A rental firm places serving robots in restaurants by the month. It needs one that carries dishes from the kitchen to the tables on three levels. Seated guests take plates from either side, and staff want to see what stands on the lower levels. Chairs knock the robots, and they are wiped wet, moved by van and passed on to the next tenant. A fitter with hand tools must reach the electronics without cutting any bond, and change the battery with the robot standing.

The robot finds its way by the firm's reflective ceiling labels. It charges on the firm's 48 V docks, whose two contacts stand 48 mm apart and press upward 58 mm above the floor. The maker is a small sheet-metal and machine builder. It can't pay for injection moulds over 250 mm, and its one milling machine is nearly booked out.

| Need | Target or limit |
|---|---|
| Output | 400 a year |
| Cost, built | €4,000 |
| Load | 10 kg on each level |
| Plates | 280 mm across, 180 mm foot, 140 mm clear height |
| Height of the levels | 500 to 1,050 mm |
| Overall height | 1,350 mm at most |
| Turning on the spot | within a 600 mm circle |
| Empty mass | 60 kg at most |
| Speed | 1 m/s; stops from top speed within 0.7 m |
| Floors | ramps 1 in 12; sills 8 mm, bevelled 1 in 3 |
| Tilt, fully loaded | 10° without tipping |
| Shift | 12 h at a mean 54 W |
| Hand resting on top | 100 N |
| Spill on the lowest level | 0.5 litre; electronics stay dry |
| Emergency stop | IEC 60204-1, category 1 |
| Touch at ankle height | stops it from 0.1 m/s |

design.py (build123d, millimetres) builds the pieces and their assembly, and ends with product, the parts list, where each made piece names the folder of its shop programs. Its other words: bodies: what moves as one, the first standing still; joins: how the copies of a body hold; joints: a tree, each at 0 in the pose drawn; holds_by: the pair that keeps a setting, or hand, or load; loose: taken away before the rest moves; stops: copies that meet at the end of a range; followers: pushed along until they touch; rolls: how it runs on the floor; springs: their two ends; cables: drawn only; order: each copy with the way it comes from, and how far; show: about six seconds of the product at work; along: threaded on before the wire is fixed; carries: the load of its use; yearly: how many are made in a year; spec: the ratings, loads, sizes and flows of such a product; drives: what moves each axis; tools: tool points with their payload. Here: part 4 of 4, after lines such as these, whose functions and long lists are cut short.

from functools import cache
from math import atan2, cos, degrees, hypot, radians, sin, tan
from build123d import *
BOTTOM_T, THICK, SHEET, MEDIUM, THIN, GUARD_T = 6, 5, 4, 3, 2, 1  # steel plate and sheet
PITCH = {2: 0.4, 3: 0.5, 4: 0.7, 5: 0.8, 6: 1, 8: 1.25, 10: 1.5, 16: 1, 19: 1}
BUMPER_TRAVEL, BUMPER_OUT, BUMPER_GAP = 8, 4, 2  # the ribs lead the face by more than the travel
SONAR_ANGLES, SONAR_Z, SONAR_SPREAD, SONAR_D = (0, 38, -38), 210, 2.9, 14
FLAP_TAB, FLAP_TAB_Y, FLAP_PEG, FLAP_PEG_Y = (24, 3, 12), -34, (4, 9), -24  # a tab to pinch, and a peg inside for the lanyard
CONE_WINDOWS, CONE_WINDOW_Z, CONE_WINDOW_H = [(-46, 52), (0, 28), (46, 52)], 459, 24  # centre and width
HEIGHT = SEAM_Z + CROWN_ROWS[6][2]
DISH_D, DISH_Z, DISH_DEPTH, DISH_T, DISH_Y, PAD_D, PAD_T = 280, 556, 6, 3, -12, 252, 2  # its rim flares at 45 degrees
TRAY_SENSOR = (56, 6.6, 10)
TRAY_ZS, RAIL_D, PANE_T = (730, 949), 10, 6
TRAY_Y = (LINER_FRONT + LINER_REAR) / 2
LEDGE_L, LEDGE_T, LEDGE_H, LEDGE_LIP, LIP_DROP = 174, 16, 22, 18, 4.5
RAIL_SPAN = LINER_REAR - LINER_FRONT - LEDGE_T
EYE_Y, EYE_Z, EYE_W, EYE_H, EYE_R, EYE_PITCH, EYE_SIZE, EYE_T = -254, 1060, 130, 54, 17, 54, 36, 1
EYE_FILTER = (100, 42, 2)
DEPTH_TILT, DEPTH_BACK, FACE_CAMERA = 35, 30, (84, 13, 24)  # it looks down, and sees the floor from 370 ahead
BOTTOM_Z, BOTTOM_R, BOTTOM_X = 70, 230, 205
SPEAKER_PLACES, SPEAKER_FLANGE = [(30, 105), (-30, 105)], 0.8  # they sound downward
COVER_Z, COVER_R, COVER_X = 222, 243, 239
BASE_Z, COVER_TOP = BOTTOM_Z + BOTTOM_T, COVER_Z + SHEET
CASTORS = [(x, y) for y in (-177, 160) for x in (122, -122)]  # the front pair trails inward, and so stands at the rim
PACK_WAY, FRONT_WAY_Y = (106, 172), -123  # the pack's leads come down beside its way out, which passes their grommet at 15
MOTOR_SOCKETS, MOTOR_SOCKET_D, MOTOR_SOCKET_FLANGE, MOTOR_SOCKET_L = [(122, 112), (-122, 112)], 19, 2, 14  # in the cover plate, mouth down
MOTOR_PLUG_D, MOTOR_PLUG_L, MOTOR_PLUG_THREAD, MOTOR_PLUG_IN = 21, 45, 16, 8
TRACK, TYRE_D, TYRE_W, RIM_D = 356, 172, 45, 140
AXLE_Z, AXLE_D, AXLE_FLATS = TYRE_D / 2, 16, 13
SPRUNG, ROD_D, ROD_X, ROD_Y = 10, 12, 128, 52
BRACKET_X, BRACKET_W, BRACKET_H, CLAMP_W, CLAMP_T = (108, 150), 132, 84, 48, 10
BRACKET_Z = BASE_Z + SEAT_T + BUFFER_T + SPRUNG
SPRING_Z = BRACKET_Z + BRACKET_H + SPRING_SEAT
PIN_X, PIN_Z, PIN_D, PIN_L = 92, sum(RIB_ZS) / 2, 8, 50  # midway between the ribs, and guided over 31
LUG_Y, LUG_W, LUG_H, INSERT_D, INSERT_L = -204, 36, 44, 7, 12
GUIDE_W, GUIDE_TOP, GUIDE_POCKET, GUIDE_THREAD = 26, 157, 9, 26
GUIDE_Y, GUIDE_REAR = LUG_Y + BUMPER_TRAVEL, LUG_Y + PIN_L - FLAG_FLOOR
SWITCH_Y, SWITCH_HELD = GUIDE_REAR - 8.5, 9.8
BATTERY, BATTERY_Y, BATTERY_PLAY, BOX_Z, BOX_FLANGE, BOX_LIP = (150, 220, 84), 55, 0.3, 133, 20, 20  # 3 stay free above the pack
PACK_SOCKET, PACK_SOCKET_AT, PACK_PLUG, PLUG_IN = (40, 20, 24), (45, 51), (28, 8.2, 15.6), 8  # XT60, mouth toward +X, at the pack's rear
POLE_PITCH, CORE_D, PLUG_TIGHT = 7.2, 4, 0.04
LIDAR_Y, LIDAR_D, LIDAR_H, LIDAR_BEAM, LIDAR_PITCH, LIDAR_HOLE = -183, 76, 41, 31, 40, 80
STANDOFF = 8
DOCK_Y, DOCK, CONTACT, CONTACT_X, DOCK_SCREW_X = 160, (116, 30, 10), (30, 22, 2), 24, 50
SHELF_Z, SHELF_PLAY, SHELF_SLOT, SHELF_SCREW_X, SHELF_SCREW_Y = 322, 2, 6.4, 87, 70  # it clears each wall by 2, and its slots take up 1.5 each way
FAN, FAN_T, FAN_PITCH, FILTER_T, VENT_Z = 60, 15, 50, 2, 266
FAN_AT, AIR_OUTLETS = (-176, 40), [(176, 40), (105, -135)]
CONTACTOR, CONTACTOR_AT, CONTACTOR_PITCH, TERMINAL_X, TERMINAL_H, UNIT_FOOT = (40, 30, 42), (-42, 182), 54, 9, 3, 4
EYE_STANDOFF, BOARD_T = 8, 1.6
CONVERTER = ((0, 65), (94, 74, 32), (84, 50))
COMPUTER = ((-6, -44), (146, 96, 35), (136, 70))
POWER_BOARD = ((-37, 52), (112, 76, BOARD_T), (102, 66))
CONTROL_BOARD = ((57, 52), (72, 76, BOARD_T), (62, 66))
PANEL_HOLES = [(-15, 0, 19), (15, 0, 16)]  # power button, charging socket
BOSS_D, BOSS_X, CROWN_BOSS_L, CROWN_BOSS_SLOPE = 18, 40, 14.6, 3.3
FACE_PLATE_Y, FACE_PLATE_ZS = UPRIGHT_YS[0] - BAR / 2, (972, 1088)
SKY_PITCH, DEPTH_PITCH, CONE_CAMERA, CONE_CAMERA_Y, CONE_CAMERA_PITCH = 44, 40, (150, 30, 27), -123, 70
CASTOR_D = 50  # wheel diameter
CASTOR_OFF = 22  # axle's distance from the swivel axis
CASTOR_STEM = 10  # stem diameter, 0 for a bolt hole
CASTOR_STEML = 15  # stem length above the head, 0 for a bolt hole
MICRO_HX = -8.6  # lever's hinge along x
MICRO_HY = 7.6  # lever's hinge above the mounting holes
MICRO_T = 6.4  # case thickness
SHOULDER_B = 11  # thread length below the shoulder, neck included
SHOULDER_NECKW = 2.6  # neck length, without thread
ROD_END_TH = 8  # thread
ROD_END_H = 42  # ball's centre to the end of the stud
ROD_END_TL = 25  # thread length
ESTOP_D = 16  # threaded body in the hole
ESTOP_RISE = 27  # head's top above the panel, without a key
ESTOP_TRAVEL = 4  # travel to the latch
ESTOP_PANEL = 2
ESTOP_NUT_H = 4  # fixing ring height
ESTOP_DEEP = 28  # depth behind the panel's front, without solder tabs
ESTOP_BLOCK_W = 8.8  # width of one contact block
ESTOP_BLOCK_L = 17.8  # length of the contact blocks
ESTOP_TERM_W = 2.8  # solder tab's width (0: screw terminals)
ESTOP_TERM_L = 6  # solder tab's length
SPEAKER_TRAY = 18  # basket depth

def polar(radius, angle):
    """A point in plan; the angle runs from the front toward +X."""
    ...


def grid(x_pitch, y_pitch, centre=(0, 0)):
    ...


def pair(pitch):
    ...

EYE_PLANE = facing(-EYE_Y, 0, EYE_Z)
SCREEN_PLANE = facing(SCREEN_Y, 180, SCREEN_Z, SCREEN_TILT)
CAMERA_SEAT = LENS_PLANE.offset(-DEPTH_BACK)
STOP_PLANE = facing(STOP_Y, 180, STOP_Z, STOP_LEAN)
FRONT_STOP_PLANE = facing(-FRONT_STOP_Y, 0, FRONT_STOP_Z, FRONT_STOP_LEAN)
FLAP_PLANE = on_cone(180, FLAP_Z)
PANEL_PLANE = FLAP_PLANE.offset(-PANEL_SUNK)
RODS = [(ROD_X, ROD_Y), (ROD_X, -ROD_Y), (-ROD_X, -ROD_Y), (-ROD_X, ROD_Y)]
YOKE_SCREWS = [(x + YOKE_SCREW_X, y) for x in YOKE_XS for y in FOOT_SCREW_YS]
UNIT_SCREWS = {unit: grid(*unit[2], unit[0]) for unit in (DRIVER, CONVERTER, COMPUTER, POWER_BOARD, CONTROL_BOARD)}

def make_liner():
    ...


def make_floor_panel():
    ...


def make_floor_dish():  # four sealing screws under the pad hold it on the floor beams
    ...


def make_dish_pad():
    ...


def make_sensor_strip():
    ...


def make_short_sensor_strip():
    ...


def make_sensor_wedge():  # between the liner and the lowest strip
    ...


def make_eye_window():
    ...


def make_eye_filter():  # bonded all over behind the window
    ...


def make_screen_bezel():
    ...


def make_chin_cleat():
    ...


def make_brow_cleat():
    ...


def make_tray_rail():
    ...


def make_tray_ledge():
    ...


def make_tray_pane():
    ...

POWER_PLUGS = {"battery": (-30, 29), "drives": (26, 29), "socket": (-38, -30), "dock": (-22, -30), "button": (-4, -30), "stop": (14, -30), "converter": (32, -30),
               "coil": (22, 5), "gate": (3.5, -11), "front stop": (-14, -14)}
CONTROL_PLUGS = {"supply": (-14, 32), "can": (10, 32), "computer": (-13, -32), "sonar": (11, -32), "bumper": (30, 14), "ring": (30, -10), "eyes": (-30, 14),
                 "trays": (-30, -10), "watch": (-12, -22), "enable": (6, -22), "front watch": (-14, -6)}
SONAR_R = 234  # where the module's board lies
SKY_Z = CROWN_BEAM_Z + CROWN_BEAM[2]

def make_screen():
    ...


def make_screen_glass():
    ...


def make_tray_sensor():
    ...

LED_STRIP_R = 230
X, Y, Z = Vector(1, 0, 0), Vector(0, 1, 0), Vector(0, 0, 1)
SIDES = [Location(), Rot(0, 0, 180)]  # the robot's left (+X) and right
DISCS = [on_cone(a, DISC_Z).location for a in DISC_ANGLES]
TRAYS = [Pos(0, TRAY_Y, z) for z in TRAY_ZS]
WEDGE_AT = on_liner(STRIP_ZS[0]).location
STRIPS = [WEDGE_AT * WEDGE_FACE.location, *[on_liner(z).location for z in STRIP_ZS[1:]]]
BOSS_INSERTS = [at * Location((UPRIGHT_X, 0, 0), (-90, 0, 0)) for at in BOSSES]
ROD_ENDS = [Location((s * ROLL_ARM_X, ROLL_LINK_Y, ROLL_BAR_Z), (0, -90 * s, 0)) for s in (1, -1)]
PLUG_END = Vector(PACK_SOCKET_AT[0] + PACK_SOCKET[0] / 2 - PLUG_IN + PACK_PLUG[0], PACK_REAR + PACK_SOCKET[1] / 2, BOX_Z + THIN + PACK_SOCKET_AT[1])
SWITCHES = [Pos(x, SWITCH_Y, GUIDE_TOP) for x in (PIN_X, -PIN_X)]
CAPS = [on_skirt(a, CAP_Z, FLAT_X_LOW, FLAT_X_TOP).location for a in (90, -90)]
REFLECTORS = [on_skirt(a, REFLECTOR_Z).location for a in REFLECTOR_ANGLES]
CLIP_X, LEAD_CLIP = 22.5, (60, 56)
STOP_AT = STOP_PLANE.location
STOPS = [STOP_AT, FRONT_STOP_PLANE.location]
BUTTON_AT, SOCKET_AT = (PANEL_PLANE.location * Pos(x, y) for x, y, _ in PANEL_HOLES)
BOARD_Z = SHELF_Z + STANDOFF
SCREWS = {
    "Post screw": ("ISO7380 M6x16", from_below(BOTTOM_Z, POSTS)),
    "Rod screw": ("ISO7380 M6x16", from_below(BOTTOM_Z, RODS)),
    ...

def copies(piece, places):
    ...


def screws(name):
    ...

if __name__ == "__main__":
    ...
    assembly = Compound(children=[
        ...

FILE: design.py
        EYE_PLANE.offset(-EYE_T).location * make_eye_window(),  # Eye window-1
        EYE_PLANE.offset(-EYE_T - EYE_FILTER[2]).location * make_eye_filter(),  # Eye filter-1
        SCREEN_PLANE.location * make_screen_bezel(),  # Screen bezel-1
        SCREEN_PLANE.location * make_screen(),  # Screen-1
        SCREEN_PLANE.location * make_screen_glass(),  # Screen glass-1
        SCREEN_PLANE.location * make_chin_cleat(),  # Chin cleat-1
        SCREEN_PLANE.location * make_brow_cleat(),  # Brow cleat-1
        Location() * make_floor_panel(),  # Floor panel-1
        Pos(0, DISH_Y, DISH_Z) * make_floor_dish(),  # Floor dish-1
        Pos(0, DISH_Y, DISH_Z) * make_dish_pad(),  # Dish pad-1
        Location() * make_liner(),  # Liner-1
        WEDGE_AT * make_sensor_wedge(),  # Sensor wedge-1
        STRIPS[0] * make_short_sensor_strip(),  # Short sensor strip-1
        *copies(make_sensor_strip(), STRIPS[1:]),  # Sensor strip
        *copies(make_tray_sensor(), [at * Pos(0, 0, -TRAY_SENSOR[2]) for at in STRIPS]),  # Tray sensor
        *copies(make_tray_ledge(), [tray * side * Pos(0, RAIL_SPAN / 2) for tray in TRAYS for side in SIDES]),  # Tray ledge
        *copies(make_tray_rail(), [tray * side for tray in TRAYS for side in SIDES]),  # Tray rail
        *copies(make_tray_pane(), [tray * Pos(0, 0, -LIP_DROP) for tray in TRAYS]),  # Tray pane
        *screws("Post screw"),  # Post screw
        *screws("Rod screw"),  # Rod screw
        *screws("Seat screw"),  # Seat screw
        *screws("Clamp screw"),  # Clamp screw
        *screws("Roll bar screw"),  # Roll bar screw
        *screws("Guard screw"),  # Guard screw
        *screws("Flag screw"),  # Flag screw
        *screws("Guide screw"),  # Guide screw
        *screws("Switch screw"),  # Switch screw
        *screws("Lidar screw"),  # Lidar screw
        *screws("Stand screw"),  # Stand screw
        *screws("Dock screw"),  # Dock screw
        *screws("Contact screw"),  # Contact screw
        *screws("Skirt screw"),  # Skirt screw
        *screws("Strap screw"),  # Strap screw
        *screws("Box screw"),  # Box screw
        *screws("Battery stop screw"),  # Battery stop screw
        *screws("Cover screw"),  # Cover screw
        *screws("Unit screw"),  # Unit screw
        *screws("Pedestal screw"),  # Pedestal screw
        *screws("Shelf rail screw"),  # Shelf rail screw
        *screws("Shelf screw"),  # Shelf screw
        *screws("Computer screw"),  # Computer screw
        *screws("Board screw"),  # Board screw
        *screws("Fan screw"),  # Fan screw
        *screws("Panel screw"),  # Panel screw
        *screws("Cone camera screw"),  # Cone camera screw
        *screws("Deck screw"),  # Deck screw
        *screws("Speaker screw"),  # Speaker screw
        *screws("Cone screw"),  # Cone screw
        *screws("Dish screw"),  # Dish screw
        *screws("Floor beam screw"),  # Floor beam screw
        *screws("Yoke screw"),  # Yoke screw
        *screws("Upright screw"),  # Upright screw
        *screws("Beam screw"),  # Beam screw
        *screws("Bow screw"),  # Bow screw
        *screws("Crown beam screw"),  # Crown beam screw
        *screws("Ceiling camera screw"),  # Ceiling camera screw
        *screws("Face camera screw"),  # Face camera screw
        *screws("Bracket screw"),  # Bracket screw
        *screws("Eye board screw"),  # Eye board screw
        *screws("Face plate screw"),  # Face plate screw
        *screws("Shell screw"),  # Shell screw
        *screws("Crown screw"),  # Crown screw
        *screws("Liner screw"),  # Liner screw
        *screws("Screen screw"),  # Screen screw
        *screws("Bezel screw"),  # Bezel screw
        *screws("Ledge screw"),  # Ledge screw
        *screws("Pane screw"),  # Pane screw
    ])


# ---------------------------------------------------------------- The product
STEEL, ZINC, WHITE, DARK, BLACK, ALU = "mild steel S235", "zinc steel", "#f4f2ea plastic", "#141216 plastic", "black plastic", "aluminium"
ALLOY, ACETAL = "aluminium 6061-T6", "acetal (POM)"
MADE = [
    (STEEL, ZINC, ["Bottom plate", "Cover plate", "Axle clamp", "Battery box", "Battery stop", "Lidar stand", "Pedestal wall", "Shelf", "Deck", "Service panel", "Yoke", "Crown bow", "Face plate",
                   "Camera bracket", "Skirt strap", "Wheel guard", "Shelf rail"]),
    ("steel C45", "blackened steel", ["Roll bar"]),
    (STEEL, "#f4f2ea paint", ["Tray rail"]),
    ("free-cutting steel 11SMnPb30", ZINC, ["Post"]),
    ("hardened shaft steel", "steel", ["Guide rod"]),
    ("spring steel", "blackened steel", ["Suspension spring", "Bumper spring"]),
    (ALLOY, ALU, ["Guide seat", "Motor bracket", "Upright", "Floor beam", "Cross beam", "Crown beam", "Bush spacer", "Switch flag"]),
    ("aluminium 6063-T6", "#f4f2ea paint", ["Tray ledge"]),
    ("copper", "nickel", ["Dock contact"]),
    (ACETAL, "white plastic", ["Spring sleeve"]),
    (ACETAL, BLACK, ["Bumper guide", "Dock block", "Roll bar block", "Roll bar cap"]),
    ("ABS", WHITE, ["Skirt", "Bumper", "Bumper lug", "Wheel cap", "Side disc", "Front shell", "Rear shell", "Crown", "Shell boss", "Crown boss", "Eye pod", "Screen bezel", "Floor dish", "Liner",
                    "Rear skirt", "Bumper web", "Shell foot", "Seam tab", "Liner boss", "Floor panel", "Service well", "Chin cleat", "Brow cleat"]),
    ("resin", WHITE, ["Sensor wedge"]),
    ("ABS", "#3d1745 plastic", ["Cone"]),
    ("PC", "#4f62ff plastic", ["Light ring"]),
    ("acrylic", "clear", ["Tray pane"]),
    ("acrylic", DARK, ["Eye window", "Camera pane", "Ceiling window", "Sensor strip", "Short sensor strip"]),  # dyed to pass infrared
    ("acrylic", "#1f35ff clear", ["Eye filter"]),
    ("acrylic", "#7a1a16 plastic", ["Reflector"]),
    ("silicone", WHITE, ["Service flap"]),
    ("silicone", "#e6e4dc plastic", ["Dish pad"]),
    ("rubber EPDM", WHITE, ["Bumper rib"]),
    ("rubber NBR", "black rubber", ["Buffer washer"]),
    ("foam", "black foam", ["Battery pad", "Well gasket"]),
    ("FR4", "green plastic", ["Power board", "Control board", "Eye board"]),
]


def threads(d, points, z0, z1, male=False):
    return [{"male": male, "d": d, "pitch": PITCH[d], "from": [x, y, z0], "to": [x, y, z1]} for x, y in points]


def bought(name, material, finish, grams, thread_list=None):
    return {"bought": name, "material": material, "finish": finish, "grams": grams, **({"threads": thread_list} if thread_list else {})}


MID = [(0, 0)]
HUB_MOTOR = "brushless hub motor wheel 6.5 inch, 48 V 200 W, 7 N m, 4096-count encoder, solid 172 x 45 tyre"
CASTOR = "swivel castor, stem or bolt hole 50 x 18, M10 x 15, 40 kg"
SWITCH = "subminiature microswitch with lever, 20 x 10, 5 A, solder"
STOP = "emergency stop button 16 mm, 30 mm head, twist release, 2 NC"
BUTTON = "latching metal push button 19 mm, 60 V DC 5 A"
SOCKET = "circular connector GX16 panel socket, 3 pins, 7 A"
LOUDSPEAKER = "full-range loudspeaker 52 x 52 x 32, 8 ohm, 5 W, waterproof polyester cone"
DISPLAY = "7 inch touch screen 1024 x 600, 12 V 4 W"
MOTOR_SOCKET = "sealed keyed motor connector, panel socket 19 mm, 3 pins 30 A and 8 signal pins"
MAIN_CONTACTOR = "sealed DC contactor with terminal cover, breaks 40 A at 100 V DC, coil 48 V 3 W"
ROD_END = "rod end M8, male, right-hand, bore 8, 10 kN"
BOUGHT = {
    "Hub stator": bought(HUB_MOTOR, "steel", "steel", 1400),
    "Hub rotor": bought(HUB_MOTOR, ALU, ALU, 1120),
    "Hub bearing": bought(HUB_MOTOR, "steel", "steel", 40),
    "Tyre": bought(HUB_MOTOR, "rubber", "black rubber", 400),
    "Castor plate": bought(CASTOR, ZINC, ZINC, 37, threads(CASTOR_STEM, MID, 0, CASTOR_STEML, True)),
    "Castor fork": bought(CASTOR, ZINC, ZINC, 57),
    "Castor wheel": bought(CASTOR, "rubber", "dark grey rubber", 32),
    "Castor nut": {"bought": "ISO4032 M10"},
    "Bush": bought("linear ball bush 12 x 21 x 30, standard, 410 N, with wiper seals", "bearing steel", "ground steel", 32),
    "Rod end": bought(ROD_END, ZINC, ZINC, 21.7, threads(ROD_END_TH, MID, -ROD_END_H, ROD_END_TL - ROD_END_H, True)),
    "Rod end ball": bought(ROD_END, "bearing steel", "chrome", 10.3),
    "Rod end nut": {"bought": "ISO4035 M8"},
    "Motor socket": bought(MOTOR_SOCKET, "pa6", BLACK, 18, threads(MOTOR_SOCKET_D, MID, 0, -MOTOR_SOCKET_L, True)
                           + threads(MOTOR_PLUG_THREAD, MID, MOTOR_SOCKET_FLANGE, MOTOR_SOCKET_FLANGE + MOTOR_PLUG_IN, True)),
    "Motor socket nut": bought(MOTOR_SOCKET, "brass", "nickel", 4, threads(MOTOR_SOCKET_D, MID, 0, -4)),
    "Motor plug": bought("sealed keyed motor connector, cable plug with screw ring, 3 pins 30 A and 8 signal pins", "pa6", BLACK, 22, threads(MOTOR_PLUG_THREAD, MID, 0, MOTOR_PLUG_IN + 2)),
    "Bumper switch": bought(SWITCH, "pbt", BLACK, 1.3),
    "Switch terminals": bought(SWITCH, "brass", "silver-plated", 0.28),
    "Switch lever": bought(SWITCH, "stainless steel 301", "stainless steel", 0.15),
    "Shoulder screw": bought("shoulder screw 8 x 50, M6, ISO 7379, 12.9", "alloy steel 12.9", "blackened steel", 27, threads(6, MID, -SHOULDER_NECKW, -SHOULDER_B, True)),
    "Lidar": bought("360 degree lidar 76 x 41, 5 V 2 W", "ABS", BLACK, 190, threads(3, grid(LIDAR_PITCH, LIDAR_PITCH), 0, 6)),
    "Sonar": bought("ultrasonic ranging module, two 14 mm transducers, 3.3 V 0.1 W", "ABS", BLACK, 10),
    "Grommet": bought("push-in rubber cable bush with collar for a 30 mm hole in 4 mm sheet", "rubber", "black rubber", 7),
    "Battery": bought("lithium battery pack 13S4P 48 V 20 Ah with protection board, thermistor, 20 A fuse, XT60 socket and pull strap", "ABS", "#2456a8 plastic", 4300),
    "Battery plug": bought("XT60 cable plug with hood, 30 A", "pa6", "yellow plastic", 5),
    "Wheel driver": bought("two-channel hub servo driver 24 to 60 V, 15 A each, 30 A peak, CAN, with stop input and dynamic brake", ALU, "black paint", 420),
    "Contactor": bought(MAIN_CONTACTOR, "pbt", BLACK, 150),
    "Terminal cover": bought(MAIN_CONTACTOR, "pbt", BLACK, 6),
    "Cable clip": bought("self-adhesive flat cable clip 24 x 16", "pa6", "white plastic", 2),
    "Lug insert": {"bought": "INSERT M6x12"},
    "Boss insert": {"bought": "INSERT M4x6"},
    "Converter": bought("DC converter 36 to 60 V in, 12 V 6 A out", ALU, ALU, 300),
    "Computer": bought("embedded computer 2 GB / 16 GB with Wi-Fi and audio amplifier, 12 V 15 W", ALU, "dark grey paint", 550),
    "Standoff": bought("hexagon standoff male-female M3 x 8", "brass", "brass", 1.7, threads(3, MID, 0, -6, True) + threads(3, MID, STANDOFF, STANDOFF - 6)),
    "Eye standoff": bought("hexagon standoff male-female M3 x 8", "brass", "brass", 1.7, threads(3, MID, 0, -6, True) + threads(3, MID, EYE_STANDOFF, EYE_STANDOFF - 6)),
    "Fan": bought("fan 60 x 60 x 15, 12 V 1.5 W", "pbt", BLACK, 35),
    "Air filter": bought("washable dust filter 60 x 60, nylon mesh in a magnet frame", "bonded ferrite magnet", BLACK, 9),
    "Stop button": bought(STOP, "pa6", "yellow plastic", 5, threads(ESTOP_D, MID, -9.5, -0.5, True)),
    "Stop button head": bought(STOP, "pa6", "red plastic", 6),
    "Stop button nut": bought(STOP, "pa6", "grey plastic", 1.5, threads(ESTOP_D, MID, -ESTOP_PANEL - ESTOP_NUT_H, -ESTOP_PANEL)),
    "Stop contacts": bought(STOP, "pa6", "grey plastic", 5),
    "Power button": bought(BUTTON, "stainless steel", "stainless steel", 22, threads(19, MID, 0, -32, True)),
    "Power button nut": bought(BUTTON, "brass", "nickel", 4, threads(19, MID, 0, -4)),
    "Charging socket": bought(SOCKET, "zinc", "nickel", 12, threads(16, MID, 0, -14, True)),
    "Socket nut": bought(SOCKET, "brass", "nickel", 3, threads(16, MID, 0, -4)),
    "Cone camera": bought("infrared depth camera 150 mm, USB 5 V 2.5 W", "ABS", BLACK, 150, threads(3, pair(CONE_CAMERA_PITCH), 0, -7)),
    "Face camera": bought("stereo depth camera module 84 mm, 90 x 70 degrees, USB 5 V 1.5 W", ALU, "black paint", 45, threads(3, pair(DEPTH_PITCH), 0, 6)),
    "Ceiling camera": bought("infrared label camera with lamps, 120 degrees, USB 5 V 2 W", "ABS", BLACK, 45, threads(3, pair(SKY_PITCH), 0, 6)),
    "LED strip": bought("side-bending blue LED strip 6 x 6, self-adhesive, 12 V 6 W", "PVC", "#4f62ff plastic", 60),
    "Speaker frame": bought(LOUDSPEAKER, ZINC, ZINC, 67),
    "Speaker magnet": bought(LOUDSPEAKER, "hard ferrite", "black ferrite", 37),
    "Speaker cone": {**bought(LOUDSPEAKER, "PET", BLACK, 1.4), "flexible": True},
    "Speaker terminals": bought(LOUDSPEAKER, "tinned brass on fibre board", "tin", 0.4),
    "Speaker grille": bought("slotted guard grille 54 x 54, screw pitch 42", "stainless steel", "stainless steel", 12),
    "Antenna": bought("self-adhesive on-metal Wi-Fi antenna 2.4 GHz", "FR4", BLACK, 2),
    "LED matrix": bought("LED dot matrix 8 x 8 blue, 38 mm, 0.5 W", "PC", "#1f35ff plastic", 10),
    "Screen": bought(DISPLAY, "glass", BLACK, 280),
    "Screen glass": bought(DISPLAY, "glass", "#6f7f88 plastic", 33),
    "Tray sensor": bought("infrared distance sensor bar, 5 V 0.1 W", "ABS", BLACK, 4),
}


def each(name, *numbers):
    """Copies by number; a single number n stands for 1 to n."""
    return [f"{name}-{k}" for k in (range(1, numbers[0] + 1) if len(numbers) == 1 else numbers)]


def put(names, way=None, travel=60):
    return {"put": [names] if isinstance(names, str) else names, **({"from": [round(v, 5) for v in way], "travel": travel} if way else {})}


def normal(place):
    return Plane(place).z_dir


def drive(name, first=1, last=None):
    """Steps that drive these screws, one step for each direction."""
    ways = {}
    for k, place in list(enumerate(SCREWS[name][1], 1))[first - 1:last]:
        ways.setdefault(tuple(round(v, 5) + 0.0 for v in normal(place)), []).append(f"{name}-{k}")
    return [put(names, way, float(SCREWS[name][0].split("x")[1]) + 2) for way, names in ways.items()]


def drive_in_arch(name):
    """The same for screws that come in from the side of the arch."""
    return [{"put": step["put"], "path": [[40 * v for v in step["from"]], [0, 0, 12 if step["from"][2] >= 0 else -12], [300, 0, 0]]} for step in drive(name)]


def aside(name, steps, way, travel):
    """A group that is built aside, and the step that puts it in."""
    return [{"group": name, "steps": steps}, put("@" + name, way, travel)]


def hub(k):
    return [f"Hub stator-{k}", f"Hub rotor-{k}", f"Tyre-{k}", *each("Hub bearing", 2 * k - 1, 2 * k)]


HANDS = {1: "left", 2: "right"}
STRIP_NAMES = ["Short sensor strip-1", *each("Sensor strip", 2)]
ARCH_ORDER = [
    put("Yoke-1"), put(each("Floor beam", 2), -X), *drive("Floor beam screw", 1, 2), put("Yoke-2", -X), *drive("Floor beam screw", 3, 4),
    put(each("Upright", 4), Z), *drive("Upright screw"),
    put(each("Cross beam", 1, 2), -Y), put(each("Cross beam", 3, 4), Y), *drive("Beam screw"), put(each("Cable clip", 4), -Y), put(each("Cable clip", 5, 6, 7, 8), Y),
    put("Crown bow-1", X), put("Crown bow-2", -X), *drive("Bow screw"),
    *aside("ceiling camera", [put("Crown beam-1"), put("Ceiling camera-1", Z), *drive("Ceiling camera screw"), put(["Ceiling window-1", "Antenna-1"], Z)], Z, 40),
    *drive("Crown beam screw"),
    *aside("face", [put("Camera bracket-1"), put("Face camera-1", CAMERA_SEAT.z_dir), *drive("Face camera screw"),
                    {"put": ["Face plate-1"], "path": [list(CAMERA_SEAT.z_dir * 60)]}, *drive("Bracket screw"), put(each("Eye standoff", 4), -Y, 20),
                    *aside("eyes", [put("Eye board-1"), put(each("LED matrix", 2), -Y)], -Y, 30), *drive("Eye board screw")], -Y, 60),
    *drive("Face plate screw"),
    *[step for k, at in enumerate(BOSS_INSERTS, 1) for step in aside(f"boss {k}", [put(f"Shell boss-{k}"), put(f"Boss insert-{k}", normal(at))], -normal(at), 60)],
    *drive_in_arch("Shell screw"),
    *aside("front", [put("Front shell-1"), put(each("Shell foot", 1, 4) + each("Seam tab", 1, 2), Y, 240),
                     put(["Stop button-2", "Stop button head-2"], FRONT_STOP_PLANE.z_dir), put("Stop button nut-2", -FRONT_STOP_PLANE.z_dir),
                     put("Stop contacts-2", -FRONT_STOP_PLANE.z_dir)], -Y, 260),
    *aside("rear", [put("Rear shell-1"), put(each("Shell foot", 2, 3) + each("Seam tab", 3, 4) + each("Liner boss", 2), -Y, 200),
                    put(["Stop button-1", "Stop button head-1"], STOP_PLANE.z_dir), put("Stop button nut-1", -STOP_PLANE.z_dir), put("Stop contacts-1", -STOP_PLANE.z_dir)], Y, 220),
    *aside("crown", [put("Crown-1"), put(each("Crown boss", 2), -Z)], Z, 160),
    *drive_in_arch("Crown screw"),
    *aside("eye pod", [put("Eye pod-1"), put("Eye window-1", -Y), put("Eye filter-1", Y)], -Y, 60),
    *aside("screen", [put("Screen bezel-1"), put(["Screen-1", "Screen glass-1"], -SCREEN_PLANE.z_dir, 80), *drive("Screen screw"),
                      put(["Chin cleat-1", "Brow cleat-1"], -SCREEN_PLANE.z_dir, 80), *drive("Bezel screw")], SCREEN_PLANE.z_dir, 80),
]
LINING_ORDER = [
    {"put": ["Floor panel-1"], "path": [[0, 0, 20], [340, 0, 0]]},
    put("Liner-1", X, 280), *drive_in_arch("Liner screw"), put("Sensor wedge-1", normal(WEDGE_AT), 40),
    *[step for k, at in enumerate(STRIPS) for step in aside(f"tray sensor {k + 1}", [put(STRIP_NAMES[k]), put(f"Tray sensor-{k + 1}", -normal(at))], normal(at), 40)],
    *[step for k in (1, 2) for step in aside(f"tray {k}", [
        put(f"Tray rail-{2 * k - 1}"), put(each("Tray ledge", 2 * k - 1, 2 * k), -X, 80), put(f"Tray rail-{2 * k}", -X, 80)], X, 330)],
    *drive_in_arch("Ledge screw"), {"put": each("Tray pane", 2), "path": [[0, 0, 30], [330, 0, 0]]}, *drive_in_arch("Pane screw"),
]
# The pack is changed with the robot standing: six screws free the rear skirt, which slides off; pull the plug, which then hangs beside the box, take the
# stop off, and draw the pack by its strap. Air filter and motor plugs lie behind the same skirt; wheels and loudspeakers come out from below.
# No bond is broken to reach the boards: four screws free the dish, six in its hatch the arch, which lifts off whole, and four more the cone.
ORDER = [
    put("Bottom plate-1"),
    *[put([f"Castor {part}-{k}" for part in ("plate", "fork", "wheel")], -Z) for k in (1, 2, 3, 4)], put(each("Castor nut", 4), Z),
    put(each("Post", 4), Z), *drive("Post screw"),
    put(each("Bumper guide", 2), Z), *drive("Guide screw"),
    put("Dock block-1", -Z), *drive("Dock screw"), put(each("Dock contact", 2), -Z), *drive("Contact screw"),
    *[put([f"Speaker {part}-{k}" for part in ("frame", "magnet", "cone", "terminals")], -Z) for k in HANDS], put(each("Speaker grille", 2), -Z), *drive("Speaker screw"),
    put(each("Guide seat", 2), Z, 160), *drive("Seat screw"), put(each("Guide rod", 4), Z), *drive("Rod screw"), put(each("Buffer washer", 4), Z, 150),
    *[step for k in HANDS for step in aside(f"{HANDS[k]} bracket", [
        put(f"Motor bracket-{k}"), put(each("Bush", 4 * k - 3, 4 * k - 1), Z, 100), put(each("Bush spacer", 2 * k - 1, 2 * k), Z), put(each("Bush", 4 * k - 2, 4 * k), Z),
        put(each("Spring sleeve", 2 * k - 1, 2 * k), Z),
        *aside(f"rod end {k}", [put([f"Rod end-{k}", f"Rod end ball-{k}"]), put(f"Rod end nut-{k}", -normal(ROD_ENDS[k - 1]), 30)], normal(ROD_ENDS[k - 1]), 30)], Z, 160)],
    put(each("Roll bar block", 2), Z), {"put": ["Roll bar-1"], "path": [[0, -24, 0], [0, 0, 150]]}, put(each("Roll bar cap", 2), Z), *drive("Roll bar screw"),
    put(each("Wheel guard", 2), Z, 160), *drive("Guard screw"),
    put(each("Suspension spring", 4), Z, 100), put(each("Buffer washer", 5, 6, 7, 8), Z),
    *[put([f"Bumper switch-{k}", f"Switch lever-{k}", f"Switch terminals-{k}"], Z) for k in HANDS], *drive("Switch screw"),
    *aside("skirt", [put("Skirt-1"), *[{"put": [f"Sonar-{k}"], "path": [[*polar(-15, a), 0], [0, 0, 40]]} for k, a in enumerate(SONAR_ANGLES, 1)],
                     put(each("Skirt strap", 2), Y)], -Y, 260),
    put(each("Skirt screw", 1, 2, 5, 6), -Z, 80),
    put(each("Bumper spring", 2), -Y, 90),
    *aside("bumper", [put("Bumper-1"), put(each("Bumper lug", 2), Y), put(each("Bumper web", 2), Y, 150), put(each("Lug insert", 2), Y), put(each("Bumper rib", 2), -Y)], -Y, 180),
    *[step for k in HANDS for step in ({"group": f"pin {k}", "steps": [put(f"Shoulder screw-{k}"), put(f"Switch flag-{k}", -Y, 80), *drive("Flag screw", k, k)]},
                                       {"put": [f"@pin {k}"], "path": [[0, 62, 0], [0, 0, 120]]})],
    *aside("cover", [put("Cover plate-1"), put(each("Grommet", 2), Z, 20), put("Battery box-1", -Z, 100), *drive("Box screw"), put(each("Cable clip", 9, 10), -Z),
                     put(each("Motor socket", 2), -Z), put(each("Motor socket nut", 2), Z), put(each("Standoff", 9, 10, 11, 12), -Z, 20),
                     *aside("lidar", [put("Lidar stand-1"), put("Lidar-1", Z), *drive("Lidar screw")], -Z, 60), *drive("Stand screw")], Z, 120),
    *drive("Cover screw"),
    *[step for k in HANDS for step in (put(hub(k), -Z, 180), put(f"Axle clamp-{k}", -Z, 100))], *drive("Clamp screw"),
    {"put": each("Motor plug", 2), "path": [[0, 0, -15], [0, 150, 0]]},
    put(["Wheel driver-1", "Converter-1", "Fan-1"], Z), put(["Contactor-1", "Terminal cover-1"], Z), *drive("Unit screw"), *drive("Fan screw"),
    {"put": ["Air filter-1"], "path": [[0, 0, -22], [-90, 0, 0]]},
    *[step for k, way in ((1, -X), (2, X)) for step in aside(f"wall {k}", [
        put(f"Pedestal wall-{k}"), put(f"Shelf rail-{k}", way), *drive("Shelf rail screw", 2 * k - 1, 2 * k)], Z, 60)],
    *drive("Pedestal screw"),
    *aside("electronics", [put("Shelf-1"), put("Computer-1", Z), *drive("Computer screw"), put(each("Standoff", 8), Z, 20)], Z, 190),
    *drive("Shelf screw"), put(["Power board-1", "Control board-1"], Z, 190), *drive("Board screw"),
    *aside("deck", [put("Service panel-1"), put(["Power button-1", "Charging socket-1"], PANEL_PLANE.z_dir), put(["Power button nut-1", "Socket nut-1"], -PANEL_PLANE.z_dir, 40),
                    put("Well gasket-1", PANEL_PLANE.z_dir), put("Deck-1", Z), *drive("Panel screw"), put(each("Grommet", 3, 4), Z, 20),
                    put("Cone camera-1", -Z), *drive("Cone camera screw")], Z, 200),
    *drive("Deck screw"),
    put("LED strip-1", Z, 270), put("Light ring-1", Z, 270),
    *aside("cone", [put("Cone-1"), {"put": ["Camera pane-1"], "path": [[0, 40, 0], [0, 0, -240]]}, {"put": ["Service well-1"], "path": [[0, -40, 0], [0, 0, -240]]}], Z, 250),
    *drive("Cone screw"),
    *aside("arch", ARCH_ORDER + LINING_ORDER, Z, 60),
    {"put": each("Yoke screw", len(YOKE_SCREWS)), "path": [[0, 0, 100], [320, 0, 0]]},
    {"put": ["Floor dish-1"], "path": [[0, 0, 5], [340, 0, 0]]}, *drive_in_arch("Dish screw"),
    put("Battery-1", Y, 350), *aside("battery stop", [put("Battery stop-1"), put("Battery pad-1", -Y)], Y, 100), *drive("Battery stop screw"),
    {"put": ["Battery plug-1"], "path": [[12, 0, 0], [0, 100, 0]]},
    put("Rear skirt-1", Y, 260), put(each("Skirt screw", 3, 4, 7, 8), -Z, 80), *drive("Strap screw"),
    {"put": ["Dish pad-1"], "path": [[0, 0, 20], [300, 0, 0]]},
    put("Service flap-1", FLAP_PLANE.z_dir),
    *[put(f"Side disc-{k}", normal(at)) for k, at in enumerate(DISCS, 1)],
    *[put(f"Wheel cap-{k}", normal(at)) for k, at in enumerate(CAPS, 1)],
    *[put(f"Reflector-{k}", normal(at)) for k, at in enumerate(REFLECTORS, 1)],
]

# Bosses, lugs and ribs are bonded for good; the rest sits on adhesive tape or soft glue, and can be cut free.
# A bead of silicone closes the seams round the floor panel, which stays in the arch.
BONDED = [
    *[(name, "Front shell-1") for name in each("Shell boss", 1, 2, 3, 4) + each("Shell foot", 1, 4) + each("Seam tab", 1, 2)],
    *[(name, "Rear shell-1") for name in each("Shell boss", 5, 6, 7, 8) + each("Shell foot", 2, 3) + each("Seam tab", 3, 4) + each("Liner boss", 2)],
    *[(name, "Crown-1") for name in (*each("Crown boss", 2), "Chin cleat-1", "Brow cleat-1")], *[("Floor panel-1", name) for name in each("Yoke", 2)],
    ("Eye pod-1", "Front shell-1"), ("Eye window-1", "Eye pod-1"), ("Eye filter-1", "Eye window-1"),
    *zip(each("Cable clip", 10), each("Cross beam", 1, 1, 2, 2, 3, 3, 4, 4) + ["Battery box-1"] * 2),
    *[(name, "Liner-1") for name in ("Sensor wedge-1", *STRIP_NAMES[1:])], (STRIP_NAMES[0], "Sensor wedge-1"), *zip(each("Tray sensor", 3), STRIP_NAMES),
    ("Ceiling window-1", "Ceiling camera-1"), ("Antenna-1", "Crown beam-1"), ("Battery pad-1", "Battery stop-1"),
    ("LED strip-1", "Cover plate-1"), ("Light ring-1", "Cover plate-1"), ("Well gasket-1", "Service panel-1"),
    *[(name, "Cone-1") for name in ("Camera pane-1", "Service well-1", *each("Side disc", 2))],
    *[(name, "Skirt-1") for name in each("Wheel cap", 2) + each("Reflector", 1, 2) + each("Sonar", 3) + each("Skirt strap", 2)],
    *[(name, "Rear skirt-1") for name in each("Reflector", 3, 4)],
    *[(name, "Bumper-1") for name in each("Bumper lug", 2) + each("Bumper web", 2) + each("Bumper rib", 2)],
]


def cable(d, colour, *points):
    """A smooth run through points (x, y, z) of the body, or (body, x, y, z)."""
    spots = [Vector(*p[-3:]) for p in points]
    legs = [(b - a).normalized() for a, b in zip(spots, spots[1:])]
    ways = [(a + b).normalized() for a, b in zip([legs[0], *legs], [*legs, legs[-1]])]
    return {"d": d, "finish": f"{colour} rubber", "through": [[p[0] if len(p) > 3 else "body", list(spot), list(way)] for p, spot, way in zip(points, spots, ways)]}


def plug(name, pole=0.0):
    """Up out of a plug on the power board or the control board."""
    (x, y), (u, v) = (POWER_BOARD[0], POWER_PLUGS[name]) if name in POWER_PLUGS else (CONTROL_BOARD[0], CONTROL_PLUGS[name])
    return [(x + u + pole, y + v, BOARD_Z + BOARD_T + rise) for rise in (0, 18, 40)]


def port(x):
    """Out of a socket in the computer's front."""
    return [(x, COMPUTER[0][1] - COMPUTER[1][1] / 2 - out, SHELF_Z + 14) for out in (0, 14)]


def behind(place, *depths):
    return [tuple((place * Pos(0, 0, -depth)).position) for depth in depths]


def front_leg(lane):
    """Through the deck and up in front of the front cross beams; lanes are -1 and 1."""
    return [(3 * lane, -70, 450), (3 * lane, -70, 492), *[(18 * lane, y, z) for y, z in ((-130, 512), (-182, 546), (-206, 610), (-226, 700), (-234, 775), (-234, 805), (-234, 885), (-234, 915), (-220, 960))]]


def rear_leg(lane):
    """Through the deck and up behind the rear cross beams; lanes are -1, 0 and 1."""
    return [(4 * lane, 55, 450), (4 * lane, 55, 492), *[(22 + 6 * lane, y, z) for y, z in ((118, 512), (163, 546), (176, 620), (184, 720), (188, 775), (188, 805), (188, 885), (188, 915), (180, 985))]]


def to_stop_button(lane):
    """Through the deck and up the rear leg's other side to one contact block; lanes are -1 and 1."""
    tab = (STOP_AT * Pos(lane * ESTOP_BLOCK_W / 2, lane * (ESTOP_BLOCK_L / 2 - 0.8 * ESTOP_TERM_W), -ESTOP_DEEP - ESTOP_TERM_L / 2)).position
    run = [(-28 - 2 * lane, y, z) for y, z in ((118, 512), (163, 546), (176, 620), (184, 720), (188, 775), (188, 805), (188, 885), (187, 913))]
    return [(-8, 55 + 3 * lane, 450), (-8, 55 + 3 * lane, 492), *run, (-22, tab.Y + 4, tab.Z - 3), tuple(tab)]


def to_front_stop(lane):
    """Through the deck and up the middle of the front leg to one contact block of the front stop button; lanes are -1 and 1."""
    under, tab = ((STOPS[1] * Pos(lane * ESTOP_BLOCK_W / 2, 0.8 * ESTOP_TERM_W - ESTOP_BLOCK_L / 2 - drop, -ESTOP_DEEP - ESTOP_TERM_L / 2)).position for drop in (16, 0))
    return [(2.5 * lane, -76, 450), (2.5 * lane, -76, 492), (5 * lane, -130, 512), (5 * lane, -182, 546), tuple(under), tuple(tab)]


def under_cover(lane):
    """From in front of the shelf down through the cover plate; lanes are -1, 0 and 1."""
    return [(4 * lane, FRONT_WAY_Y, z) for z in (290, 240, 216)]


def at_contactor(side):
    """Down onto one of its two main terminals."""
    return [(CONTACTOR_AT[0] + side * TERMINAL_X, CONTACTOR_AT[1], COVER_TOP + CONTACTOR[2] + TERMINAL_H + rise) for rise in (18, 0)]


def at_sonar(angle, radius=SONAR_R - 4):
    return (*polar(radius, angle), SONAR_Z)


# Supply rails
#   48 V, 15 A peak: pack, with its own 20 A fuse and plug > 25 A back-up fuse on the power board. Socket and dock contacts charge it at 3 A, each through
#     a 5 A fuse and a diode. The control board reads the voltage of socket, dock, pack and driver over the eight-core lead between the boards.
#   48 V drives, 2 x 7.5 A: fuse > DC contactor > wheel driver > both hub motors (phases, Hall sensors and encoder in one lead each).
#   48 V switched, 1.5 A: fuse > power button > converter, and > first NC contacts of both stop buttons, in series > 50 ohm PTC > hold capacitor > the contactor's coil.
#   48 V precharge, 1 A peak: the same contacts > transistor > a second 50 ohm PTC > wheel driver.
#   12 V, 3 A of 6: converter > computer (screen, speakers, fan; lidar and three cameras by USB) and control board (light ring).
#   5 V, 0.4 A of 1: regulator on the control board > tray sensors and eye board.
#   3.3 V, 0.1 A: control board > sonars and bumper switches. CAN joins it to the wheel driver.
# Stop circuit, category 1 of IEC 60204-1
#   The buttons' second NC contacts, also in series, carry 12 V to the driver's stop input and to the control board. When one opens, the driver brakes on its ramp into the pack.
#   The hold capacitor keeps the contactor in for 1.5 s, longer than that ramp; then it drops, whatever the controllers do.
#   Without power the driver's dynamic brake loads the phases: the robot only creeps on a slope, and staff can push it aside.
#   The control board switches the coil's low side. On a fault it drops contactor and precharge, and the driver is dead. After a start on the screen it
#   precharges for 1 s, and closes the contactor only if the driver has reached 90 % of the pack's voltage. Voltage that stays after a stop shows a welded contactor.
#   The charger's plug bridges the socket's third pin to minus, which holds coil and precharge off without software: the robot can't drive off on its lead.
#   No pin of that plug leads, so the third one reaches the controller through a resistor and a clamp diode on the power board.
#   The dock's voltage tells that the contacts have met; if it doesn't come, the robot backs out and docks again.
#   Lidar, cameras and sonars slow the robot to 0.1 m/s near an obstacle; from there it stops within the bumper's travel.
CABLES = [
    *[cable(CORE_D, colour, *plug("battery", pole), (pole - 50, 122, 360), (pole, 136 + pole, 310), (70, 155 + pole, 285), *[(PACK_WAY[0] - pole, PACK_WAY[1] + pole, z) for z in (245, 214)],
            tuple(PLUG_END + (14 - pole, 0, 7 + pole)), *[tuple(PLUG_END + (out, 0, pole)) for out in (0, -4, -PACK_PLUG[0])]) for pole, colour in ((POLE_PITCH / 2, "red"), (-POLE_PITCH / 2, "black"))],
    cable(4, "red", *plug("drives", POLE_PITCH / 2), (-28, 106, 378), (-46, 150, 335), *at_contactor(-1)),
    cable(4, "red", *at_contactor(1)[::-1], (-30, 140, 298), (-22, 85, 278), (-20, 35, 272), (-20, 3.5, 242)),
    cable(4, "black", *plug("drives", -POLE_PITCH / 2), (-22, 106, 372), (-22, 110, 340), (-22, 110, 305), (-12, 85, 278), (-12, 35, 272), (-12, 3.5, 242)),
    cable(4, "orange", *plug("coil", 2), (-44, 85, 388), (-58, 122, 345), (-52, 140, 265), (CONTACTOR_AT[0], CONTACTOR_AT[1] - CONTACTOR[1] / 2, 242)),
    cable(2, "orange", *plug("coil", -4), (-38, 85, 392), (-36, 130, 350), *at_contactor(1)),  # precharge
    cable(4, "white", *plug("enable"), (10, 38, 398), *plug("gate")[::-1]),
    *[run for hand, s, (x, y) in zip(HANDS.values(), (1, -1), MOTOR_SOCKETS) for run in (
        cable(6, "black", (s * 64, -12, 244), (s * 96, 0, VENT_Z), (s * 126, 25, VENT_Z + 4), (x, y - 30, VENT_Z + 10), *[(x, y, COVER_Z + MOTOR_SOCKET_L + up) for up in (14, 0)]),
        cable(6, "black", *[(x, y, COVER_Z - MOTOR_SOCKET_FLANGE - MOTOR_PLUG_L - down) for down in (0, 16)], (s * 106, 106, 131), (s * 76, 92, 126),
              *[(s * LEAD_CLIP[0], LEAD_CLIP[1] + along, BOX_Z - 5.5) for along in (14, 6, -8)], (s * 54, 22, 120), (s * 62, 5, 98),
              *[(f"{hand} carrier", s * along, 0, AXLE_Z) for along in (88, 100, BRACKET_X[0] + 1)]))],
    cable(4, "red", *plug("converter"), (14, 70, 386), (30, 102, 362), (32, 108, 335), (30, 108, 300), (12, 116, 262), (8, 102, 242)),
    cable(2, "green", (36, 70, 242), (48, 78, 242), (*UNIT_SCREWS[CONVERTER][-1], COVER_TOP + UNIT_FOOT + 2)),  # ties the frame to the minus rail
    cable(4, "yellow", *port(-68), (-68, -116, 312), (-68, -90, 288), (-66, 30, 275), (-36, 60, 242)),  # computer's supply
    cable(4, "yellow", *plug("supply"), (42, 116, 358), (30, 126, 270), (25, 102, 242)),
    cable(3, "green", *plug("can"), (66, 112, 358), (66, 112, 305), (60, 80, 286), (45, 25, 280), (40, 3.5, 242)),
    cable(3, "grey", *plug("computer"), (30, 10, 372), (20, 10, 352), (20, 4, 338)),
    cable(3, "orange", *plug("stop"), *to_stop_button(-1)),
    cable(3, "orange", *plug("watch"), (10, 62, 415), *to_stop_button(1)),
    cable(3, "orange", *plug("front stop"), (-20, -20, 408), *to_front_stop(-1)),
    cable(3, "orange", *plug("front watch"), (16, -20, 404), *to_front_stop(1)),
    cable(4, "red", *plug("button"), (-22, 75, 394), (18, 104, 368), *behind(BUTTON_AT, 50, 32)),
    cable(4, "red", *plug("socket"), (-48, 72, 386), (-32, 110, 366), *behind(SOCKET_AT, 40, 14)),
    cable(1.5, "white", *[tuple(PANEL_PLANE.from_local_coords(p)) for p in ((PANEL_HOLES[1][0], -9.5, 1), (17, -16, 6), (27, -3, 12), (19, 21, 13), (-5, 28, 13), (-26, 11, 14),
                                                                            (-24, -12, 16), (-12, -23, 19))],
          ("flap", *FLAP_PLANE.from_local_coords((-FLAP_PEG[0] / 2, FLAP_PEG_Y, -4)))),  # lanyard; its eye lies under the socket's flange
    *[cable(2.5, colour, *plug("dock", 2 * s), (-60 + 2 * s, -60, 390), (-40 + 2 * s, -126, 350),
            *[(2 * s, y, z) for y, z in ((-129, 290), (-129, 240), (-129, 216), (-129, 150), (-104, 124), (-60, 120), (120, 112))],
            (s * CONTACT_X, DOCK_Y, 100), (s * CONTACT_X, DOCK_Y, 78), (s * CONTACT_X, DOCK_Y, BOTTOM_Z - DOCK[2])) for s, colour in ((1, "red"), (-1, "black"))],
    cable(3, "black", *port(-16), (-22, -112, 290), (-24, -116, 250), (-22, -134, 232), (-18, LIDAR_Y + 33.5, COVER_TOP + 4)),  # lidar
    cable(4, "blue", *plug("sonar"), (50, -90, 370), (10, -124, 330), *under_cover(0), (0, -145, 202), (0, -205, 203), at_sonar(0)),
    *[cable(2.5, "blue", at_sonar(3 * s), at_sonar(9 * s, 224), at_sonar(30 * s, 222), at_sonar(SONAR_ANGLES[1] * s)) for s in (1, -1)],
    cable(2.5, "white", *plug("bumper"), (84, 0, 384), (62, -92, 372), (18, -124, 328), *under_cover(1), (20, -135, 180), (62, -182, 166), (PIN_X, SWITCH_Y - 9, GUIDE_TOP + 3)),
    cable(2.5, "white", (PIN_X - 8, SWITCH_Y - 9, GUIDE_TOP + 3), (48, -186, 158), (-48, -186, 158), (8 - PIN_X, SWITCH_Y - 9, GUIDE_TOP + 3)),
    cable(3, "blue", *plug("ring"), (86, 108, 368), (132, 142, 275), (*polar(LED_STRIP_R - 6, 135), COVER_TOP + 3)),
    cable(2.5, "black", *port(-56), (-72, -128, 305), (-135, -110, 262), (-170, -40, 240), (FAN_AT[0], FAN_AT[1] - FAN / 2, COVER_TOP + 10)),
    *[cable(1.6, colour, *port(44 * s + tag), *[(1.8 * s + 0.3 * tag, y, z) for y, z in ((-118, 290), (-118, 240), (-118, 216), (-118, 146), (-94, 127), (-50, 124))],
            (x + tag, 40, 104), (x + tag, at - 22, BOTTOM_Z + SPEAKER_TRAY + 1.5))
      for s, (x, at) in zip((1, -1), SPEAKER_PLACES) for tag, colour in ((3, "red"), (-3, "black"))],
    cable(3.5, "black", *port(-30), (-30, -112, 370), (-24, -92, 435), (-24, CONE_CAMERA_Y + CONE_CAMERA[1] / 2, CONE_WINDOW_Z)),
    cable(3.5, "blue", *plug("eyes"), (14, -20, 410), *front_leg(1), (10, -214, 1030), (2, -224, EYE_Z - 3), (0, FACE_PLATE_Y - MEDIUM - EYE_STANDOFF, EYE_Z)),
    cable(3.5, "black", *port(-4), (-4, -112, 372), *front_leg(-1), (-22, -214, 995), (-25, -213, 1036), (-33, -214, 1050), (-47, -216, 1049), (-53, -219, 1037),
          (-49, -222, 1029), *[tuple(CAMERA_SEAT.from_local_coords((-FACE_CAMERA[0] / 2 - out, -3, 3))) for out in (1, 0)]),  # face camera, looped in from above
    cable(3.5, "black", *port(16), (16, -110, 378), (4, 10, 412), *rear_leg(0), (22, 160, 1085), (22, 148, 1118), (20, 146, 1145), (20, 149, 1167)),  # screen
    cable(3.5, "black", *port(28), (28, -110, 382), (12, 10, 418), *rear_leg(1), (30, 158, 1085), (28, 120, 1146), (16, 65, 1180), (10, 23, SKY_Z + 4)),  # ceiling camera

    cable(1.4, "black", *port(35), (35, -110, 386), (18, 10, 422), *rear_leg(1.5), (34, 158, 1085), (36, 120, 1146), (40, 65, 1180), (BOSS_X, 24, SKY_Z + 1.5)),  # antenna, coaxial
    cable(3, "grey", *plug("trays"), *rear_leg(-1)[:4], *behind(STRIPS[0], TRAY_SENSOR[2])),
    cable(2.5, "grey", *behind(STRIPS[0], TRAY_SENSOR[2]), (-8, 176, 620), (-8, 182, 720), *behind(STRIPS[1], TRAY_SENSOR[2])),
    cable(2.5, "grey", *behind(STRIPS[1], TRAY_SENSOR[2]), (-18, 187, 768), (-20, 188, 800), (-20, 188, 885), (-20, 188, 915), (-14, 184, 948), *behind(STRIPS[2], TRAY_SENSOR[2])),
]

product = {
    "name": "Three-level restaurant delivery robot",
    "yearly": 400,
    "pieces": {
        **{name: {"folder": name.lower().replace(" ", "_"), "material": material, "finish": finish} for material, finish, names in MADE for name in names},
        **BOUGHT,
        **{name: {"bought": size} for name, (size, _) in SCREWS.items()},
        "Dish screw": bought("countersunk sealing screw M3 x 10 with O-ring, A2", "stainless steel", "stainless steel", 0.7, threads(3, MID, -1.9, -10, True)),
    },
    "bodies": {
        "body": ["Bottom plate-1"],
        **{f"{hand} carrier": [f"Motor bracket-{k}", f"Axle clamp-{k}", f"Hub stator-{k}", *each("Spring sleeve", 2 * k - 1, 2 * k), *each("Hub bearing", 2 * k - 1, 2 * k),
                               *each("Bush", *range(4 * k - 3, 4 * k + 1)), *each("Clamp screw", *range(4 * k - 3, 4 * k + 1)), *each("Bush spacer", 2 * k - 1, 2 * k),
                               f"Rod end-{k}", f"Rod end ball-{k}", f"Rod end nut-{k}"] for k, hand in HANDS.items()},
        **{f"{hand} wheel": [f"Hub rotor-{k}", f"Tyre-{k}"] for k, hand in HANDS.items()},
        **{f"castor {part} {k}": [f"Castor {part}-{k}"] for k in (1, 2, 3, 4) for part in ("fork", "wheel")},
        **{f"{hand} switch lever": [f"Switch lever-{k}"] for k, hand in HANDS.items()},
        "flap": ["Service flap-1"],
        "stop head": ["Stop button head-1"],
        "front stop head": ["Stop button head-2"],
        "bumper": ["Bumper-1", *each("Bumper lug", 2), *each("Lug insert", 2), *each("Bumper web", 2), *each("Bumper rib", 2), *each("Shoulder screw", 2), *each("Switch flag", 2),
                   *each("Flag screw", 2)],
    },
    "joins": [
        *[[a, b, "glue"] for a, b in BONDED],
        *[[f"Lug insert-{k}", f"Bumper lug-{k}", "press"] for k in HANDS],  # knurled, and melted in
        *[[f"Boss insert-{k}", f"Shell boss-{k}", "press"] for k in range(1, 9)],
        ["Battery plug-1", "Battery-1", "press"],
        *[[f"Spring sleeve-{k}", f"Motor bracket-{(k + 1) // 2}", "press"] for k in range(1, 5)],
        *[[f"Buffer washer-{k}", f"Guide rod-{(k - 1) % 4 + 1}", "press"] for k in range(1, 9)],
        *[[name, "Eye board-1", "solder"] for name in each("LED matrix", 2)],
        ["Dish pad-1", "Floor dish-1", "rests"],
        ["Air filter-1", "Cover plate-1", "magnet"],
    ],
    "joints": [
        *[joint for (k, hand), s in zip(HANDS.items(), (1, -1)) for joint in (
            {"name": f"{hand} suspension", "type": "slide", "on": "body", "moves": f"{hand} carrier", "at": [s * ROD_X, s * ROD_Y, BRACKET_Z], "axis": [0, 0, 1], "range": [-SPRUNG, SPRUNG],
             "holds_by": "load"},  # the springs hold it against the floor: it drops into a dip and rises over a sill
            {"name": f"{hand} wheel", "type": "hinge", "on": f"{hand} carrier", "moves": f"{hand} wheel", "at": [s * TRACK / 2, 0, AXLE_Z], "axis": [1, 0, 0]})],
        *[joint for k, (x, y) in enumerate(CASTORS, 1) for joint in (
            {"name": f"castor swivel {k}", "type": "hinge", "on": "body", "moves": f"castor fork {k}", "at": [x, y, BOTTOM_Z], "axis": [0, 0, 1]},
            {"name": f"castor wheel {k}", "type": "hinge", "on": f"castor fork {k}", "moves": f"castor wheel {k}", "at": [x, y + CASTOR_OFF, CASTOR_D / 2], "axis": [1, 0, 0]})],
        {"name": "flap", "type": "slide", "on": "body", "moves": "flap", "at": list(FLAP_PLANE.origin), "axis": list(FLAP_PLANE.z_dir), "range": [0, 60],
         "loose": True},  # it is peeled out by its tab to reach the power button and the socket, and hangs on its lanyard
        {"name": "stop", "type": "slide", "on": "body", "moves": "stop head", "at": list((STOP_AT * Pos(0, 0, ESTOP_RISE)).position), "axis": list(-STOP_PLANE.z_dir), "range": [0, ESTOP_TRAVEL]},
        {"name": "front stop", "type": "slide", "on": "body", "moves": "front stop head", "at": list((STOPS[1] * Pos(0, 0, ESTOP_RISE)).position), "axis": list(-FRONT_STOP_PLANE.z_dir),
         "range": [0, ESTOP_TRAVEL]},
        {"name": "bumper", "type": "slide", "on": "body", "moves": "bumper", "at": [PIN_X, GUIDE_Y, PIN_Z], "axis": [0, 1, 0], "range": [0, BUMPER_TRAVEL]},  # it also swings 2.5 degrees about either pin
        *[{"name": f"{hand} switch", "type": "hinge", "on": "body", "moves": f"{hand} switch lever", "at": list((at * Pos(MICRO_HX, MICRO_HY, MICRO_T / 2)).position), "axis": [0, 0, -1], "range": [-SWITCH_HELD, 10.5 - SWITCH_HELD]}
          for hand, at in zip(HANDS.values(), SWITCHES)],
    ],
    "stops": [
        *[stop for k, hand in HANDS.items() for stop in (
            {"joint": f"{hand} suspension", "at": -SPRUNG, "between": [f"Motor bracket-{k}", f"Buffer washer-{2 * k}"]},
            {"joint": f"{hand} suspension", "at": SPRUNG, "between": [f"Spring sleeve-{2 * k}", f"Buffer washer-{2 * k + 4}"]})],
        {"joint": "bumper", "at": 0, "between": ["Switch flag-1", "Bumper guide-1"]},
        {"joint": "bumper", "at": BUMPER_TRAVEL, "between": ["Bumper lug-1", "Bumper guide-1"]},
    ],
    "springs": [
        *[{"copy": f"Suspension spring-{k}", "from": [f"{HANDS[(k + 1) // 2]} carrier", [x, y, SPRING_Z]], "to": ["body", [x, y, COVER_Z]]} for k, (x, y) in enumerate(RODS, 1)],
        {"copy": "Roll bar-1", "from": ["left carrier", list(ROD_ENDS[0].position)], "to": ["right carrier", list(ROD_ENDS[1].position)]},
        *[{"copy": f"Bumper spring-{k}", "from": ["bumper", [x, LUG_Y, PIN_Z]], "to": ["body", [x, GUIDE_Y + GUIDE_POCKET, PIN_Z]]} for k, x in enumerate((PIN_X, -PIN_X), 1)],
    ],
    "followers": [{"joint": f"{hand} switch", "between": [f"Switch lever-{k}", f"Switch flag-{k}"], "toward": -1} for k, hand in HANDS.items()],
    "drives": [{"joint": f"{hand} wheel", "by": [f"Hub stator-{k}", f"Hub rotor-{k}"], "rated": 7, "peak": 18, "speed": 800, "brake": False} for k, hand in HANDS.items()],
    "rolls": {"along": [0, -1, 0], "wheels": [[f"{hand} wheel", f"Tyre-{k}"] for k, hand in HANDS.items()] + [[f"castor wheel {k}", f"Castor wheel-{k}"] for k in (1, 2, 3, 4)]},
    "tools": [{"on": "Floor dish-1", "at": [0, DISH_Y, DISH_Z], "payload_kg": 10},
              *[{"on": f"Tray pane-{k}", "at": [0, TRAY_Y, z + PANE_T - LIP_DROP], "payload_kg": 10} for k, z in enumerate(TRAY_ZS, 1)]],
    "carries": [{"on": [name], "newtons": 100} for name in ("Floor dish-1", *each("Tray pane", 2))],
    "cables": CABLES,
    "order": ORDER,
    "show": [
        {"light": True, "seconds": 0.5},
        {"move": {"roll": 700}, "seconds": 2},
        {"move": {"bumper": BUMPER_TRAVEL, "left suspension": SPRUNG, "right suspension": SPRUNG}, "seconds": 0.4},
        {"move": {"bumper": 0, "left suspension": 0, "right suspension": 0}, "seconds": 0.4},
        {"move": {f"castor swivel {k}": 180 for k in (1, 2, 3, 4)}, "seconds": 0.7},
        {"move": {"roll": 0}, "seconds": 2},
    ],
    "spec": {"size": [500, 500, HEIGHT], "grams": 50000, "volts": 48, "watts": 54, "run_hours": 12},
}
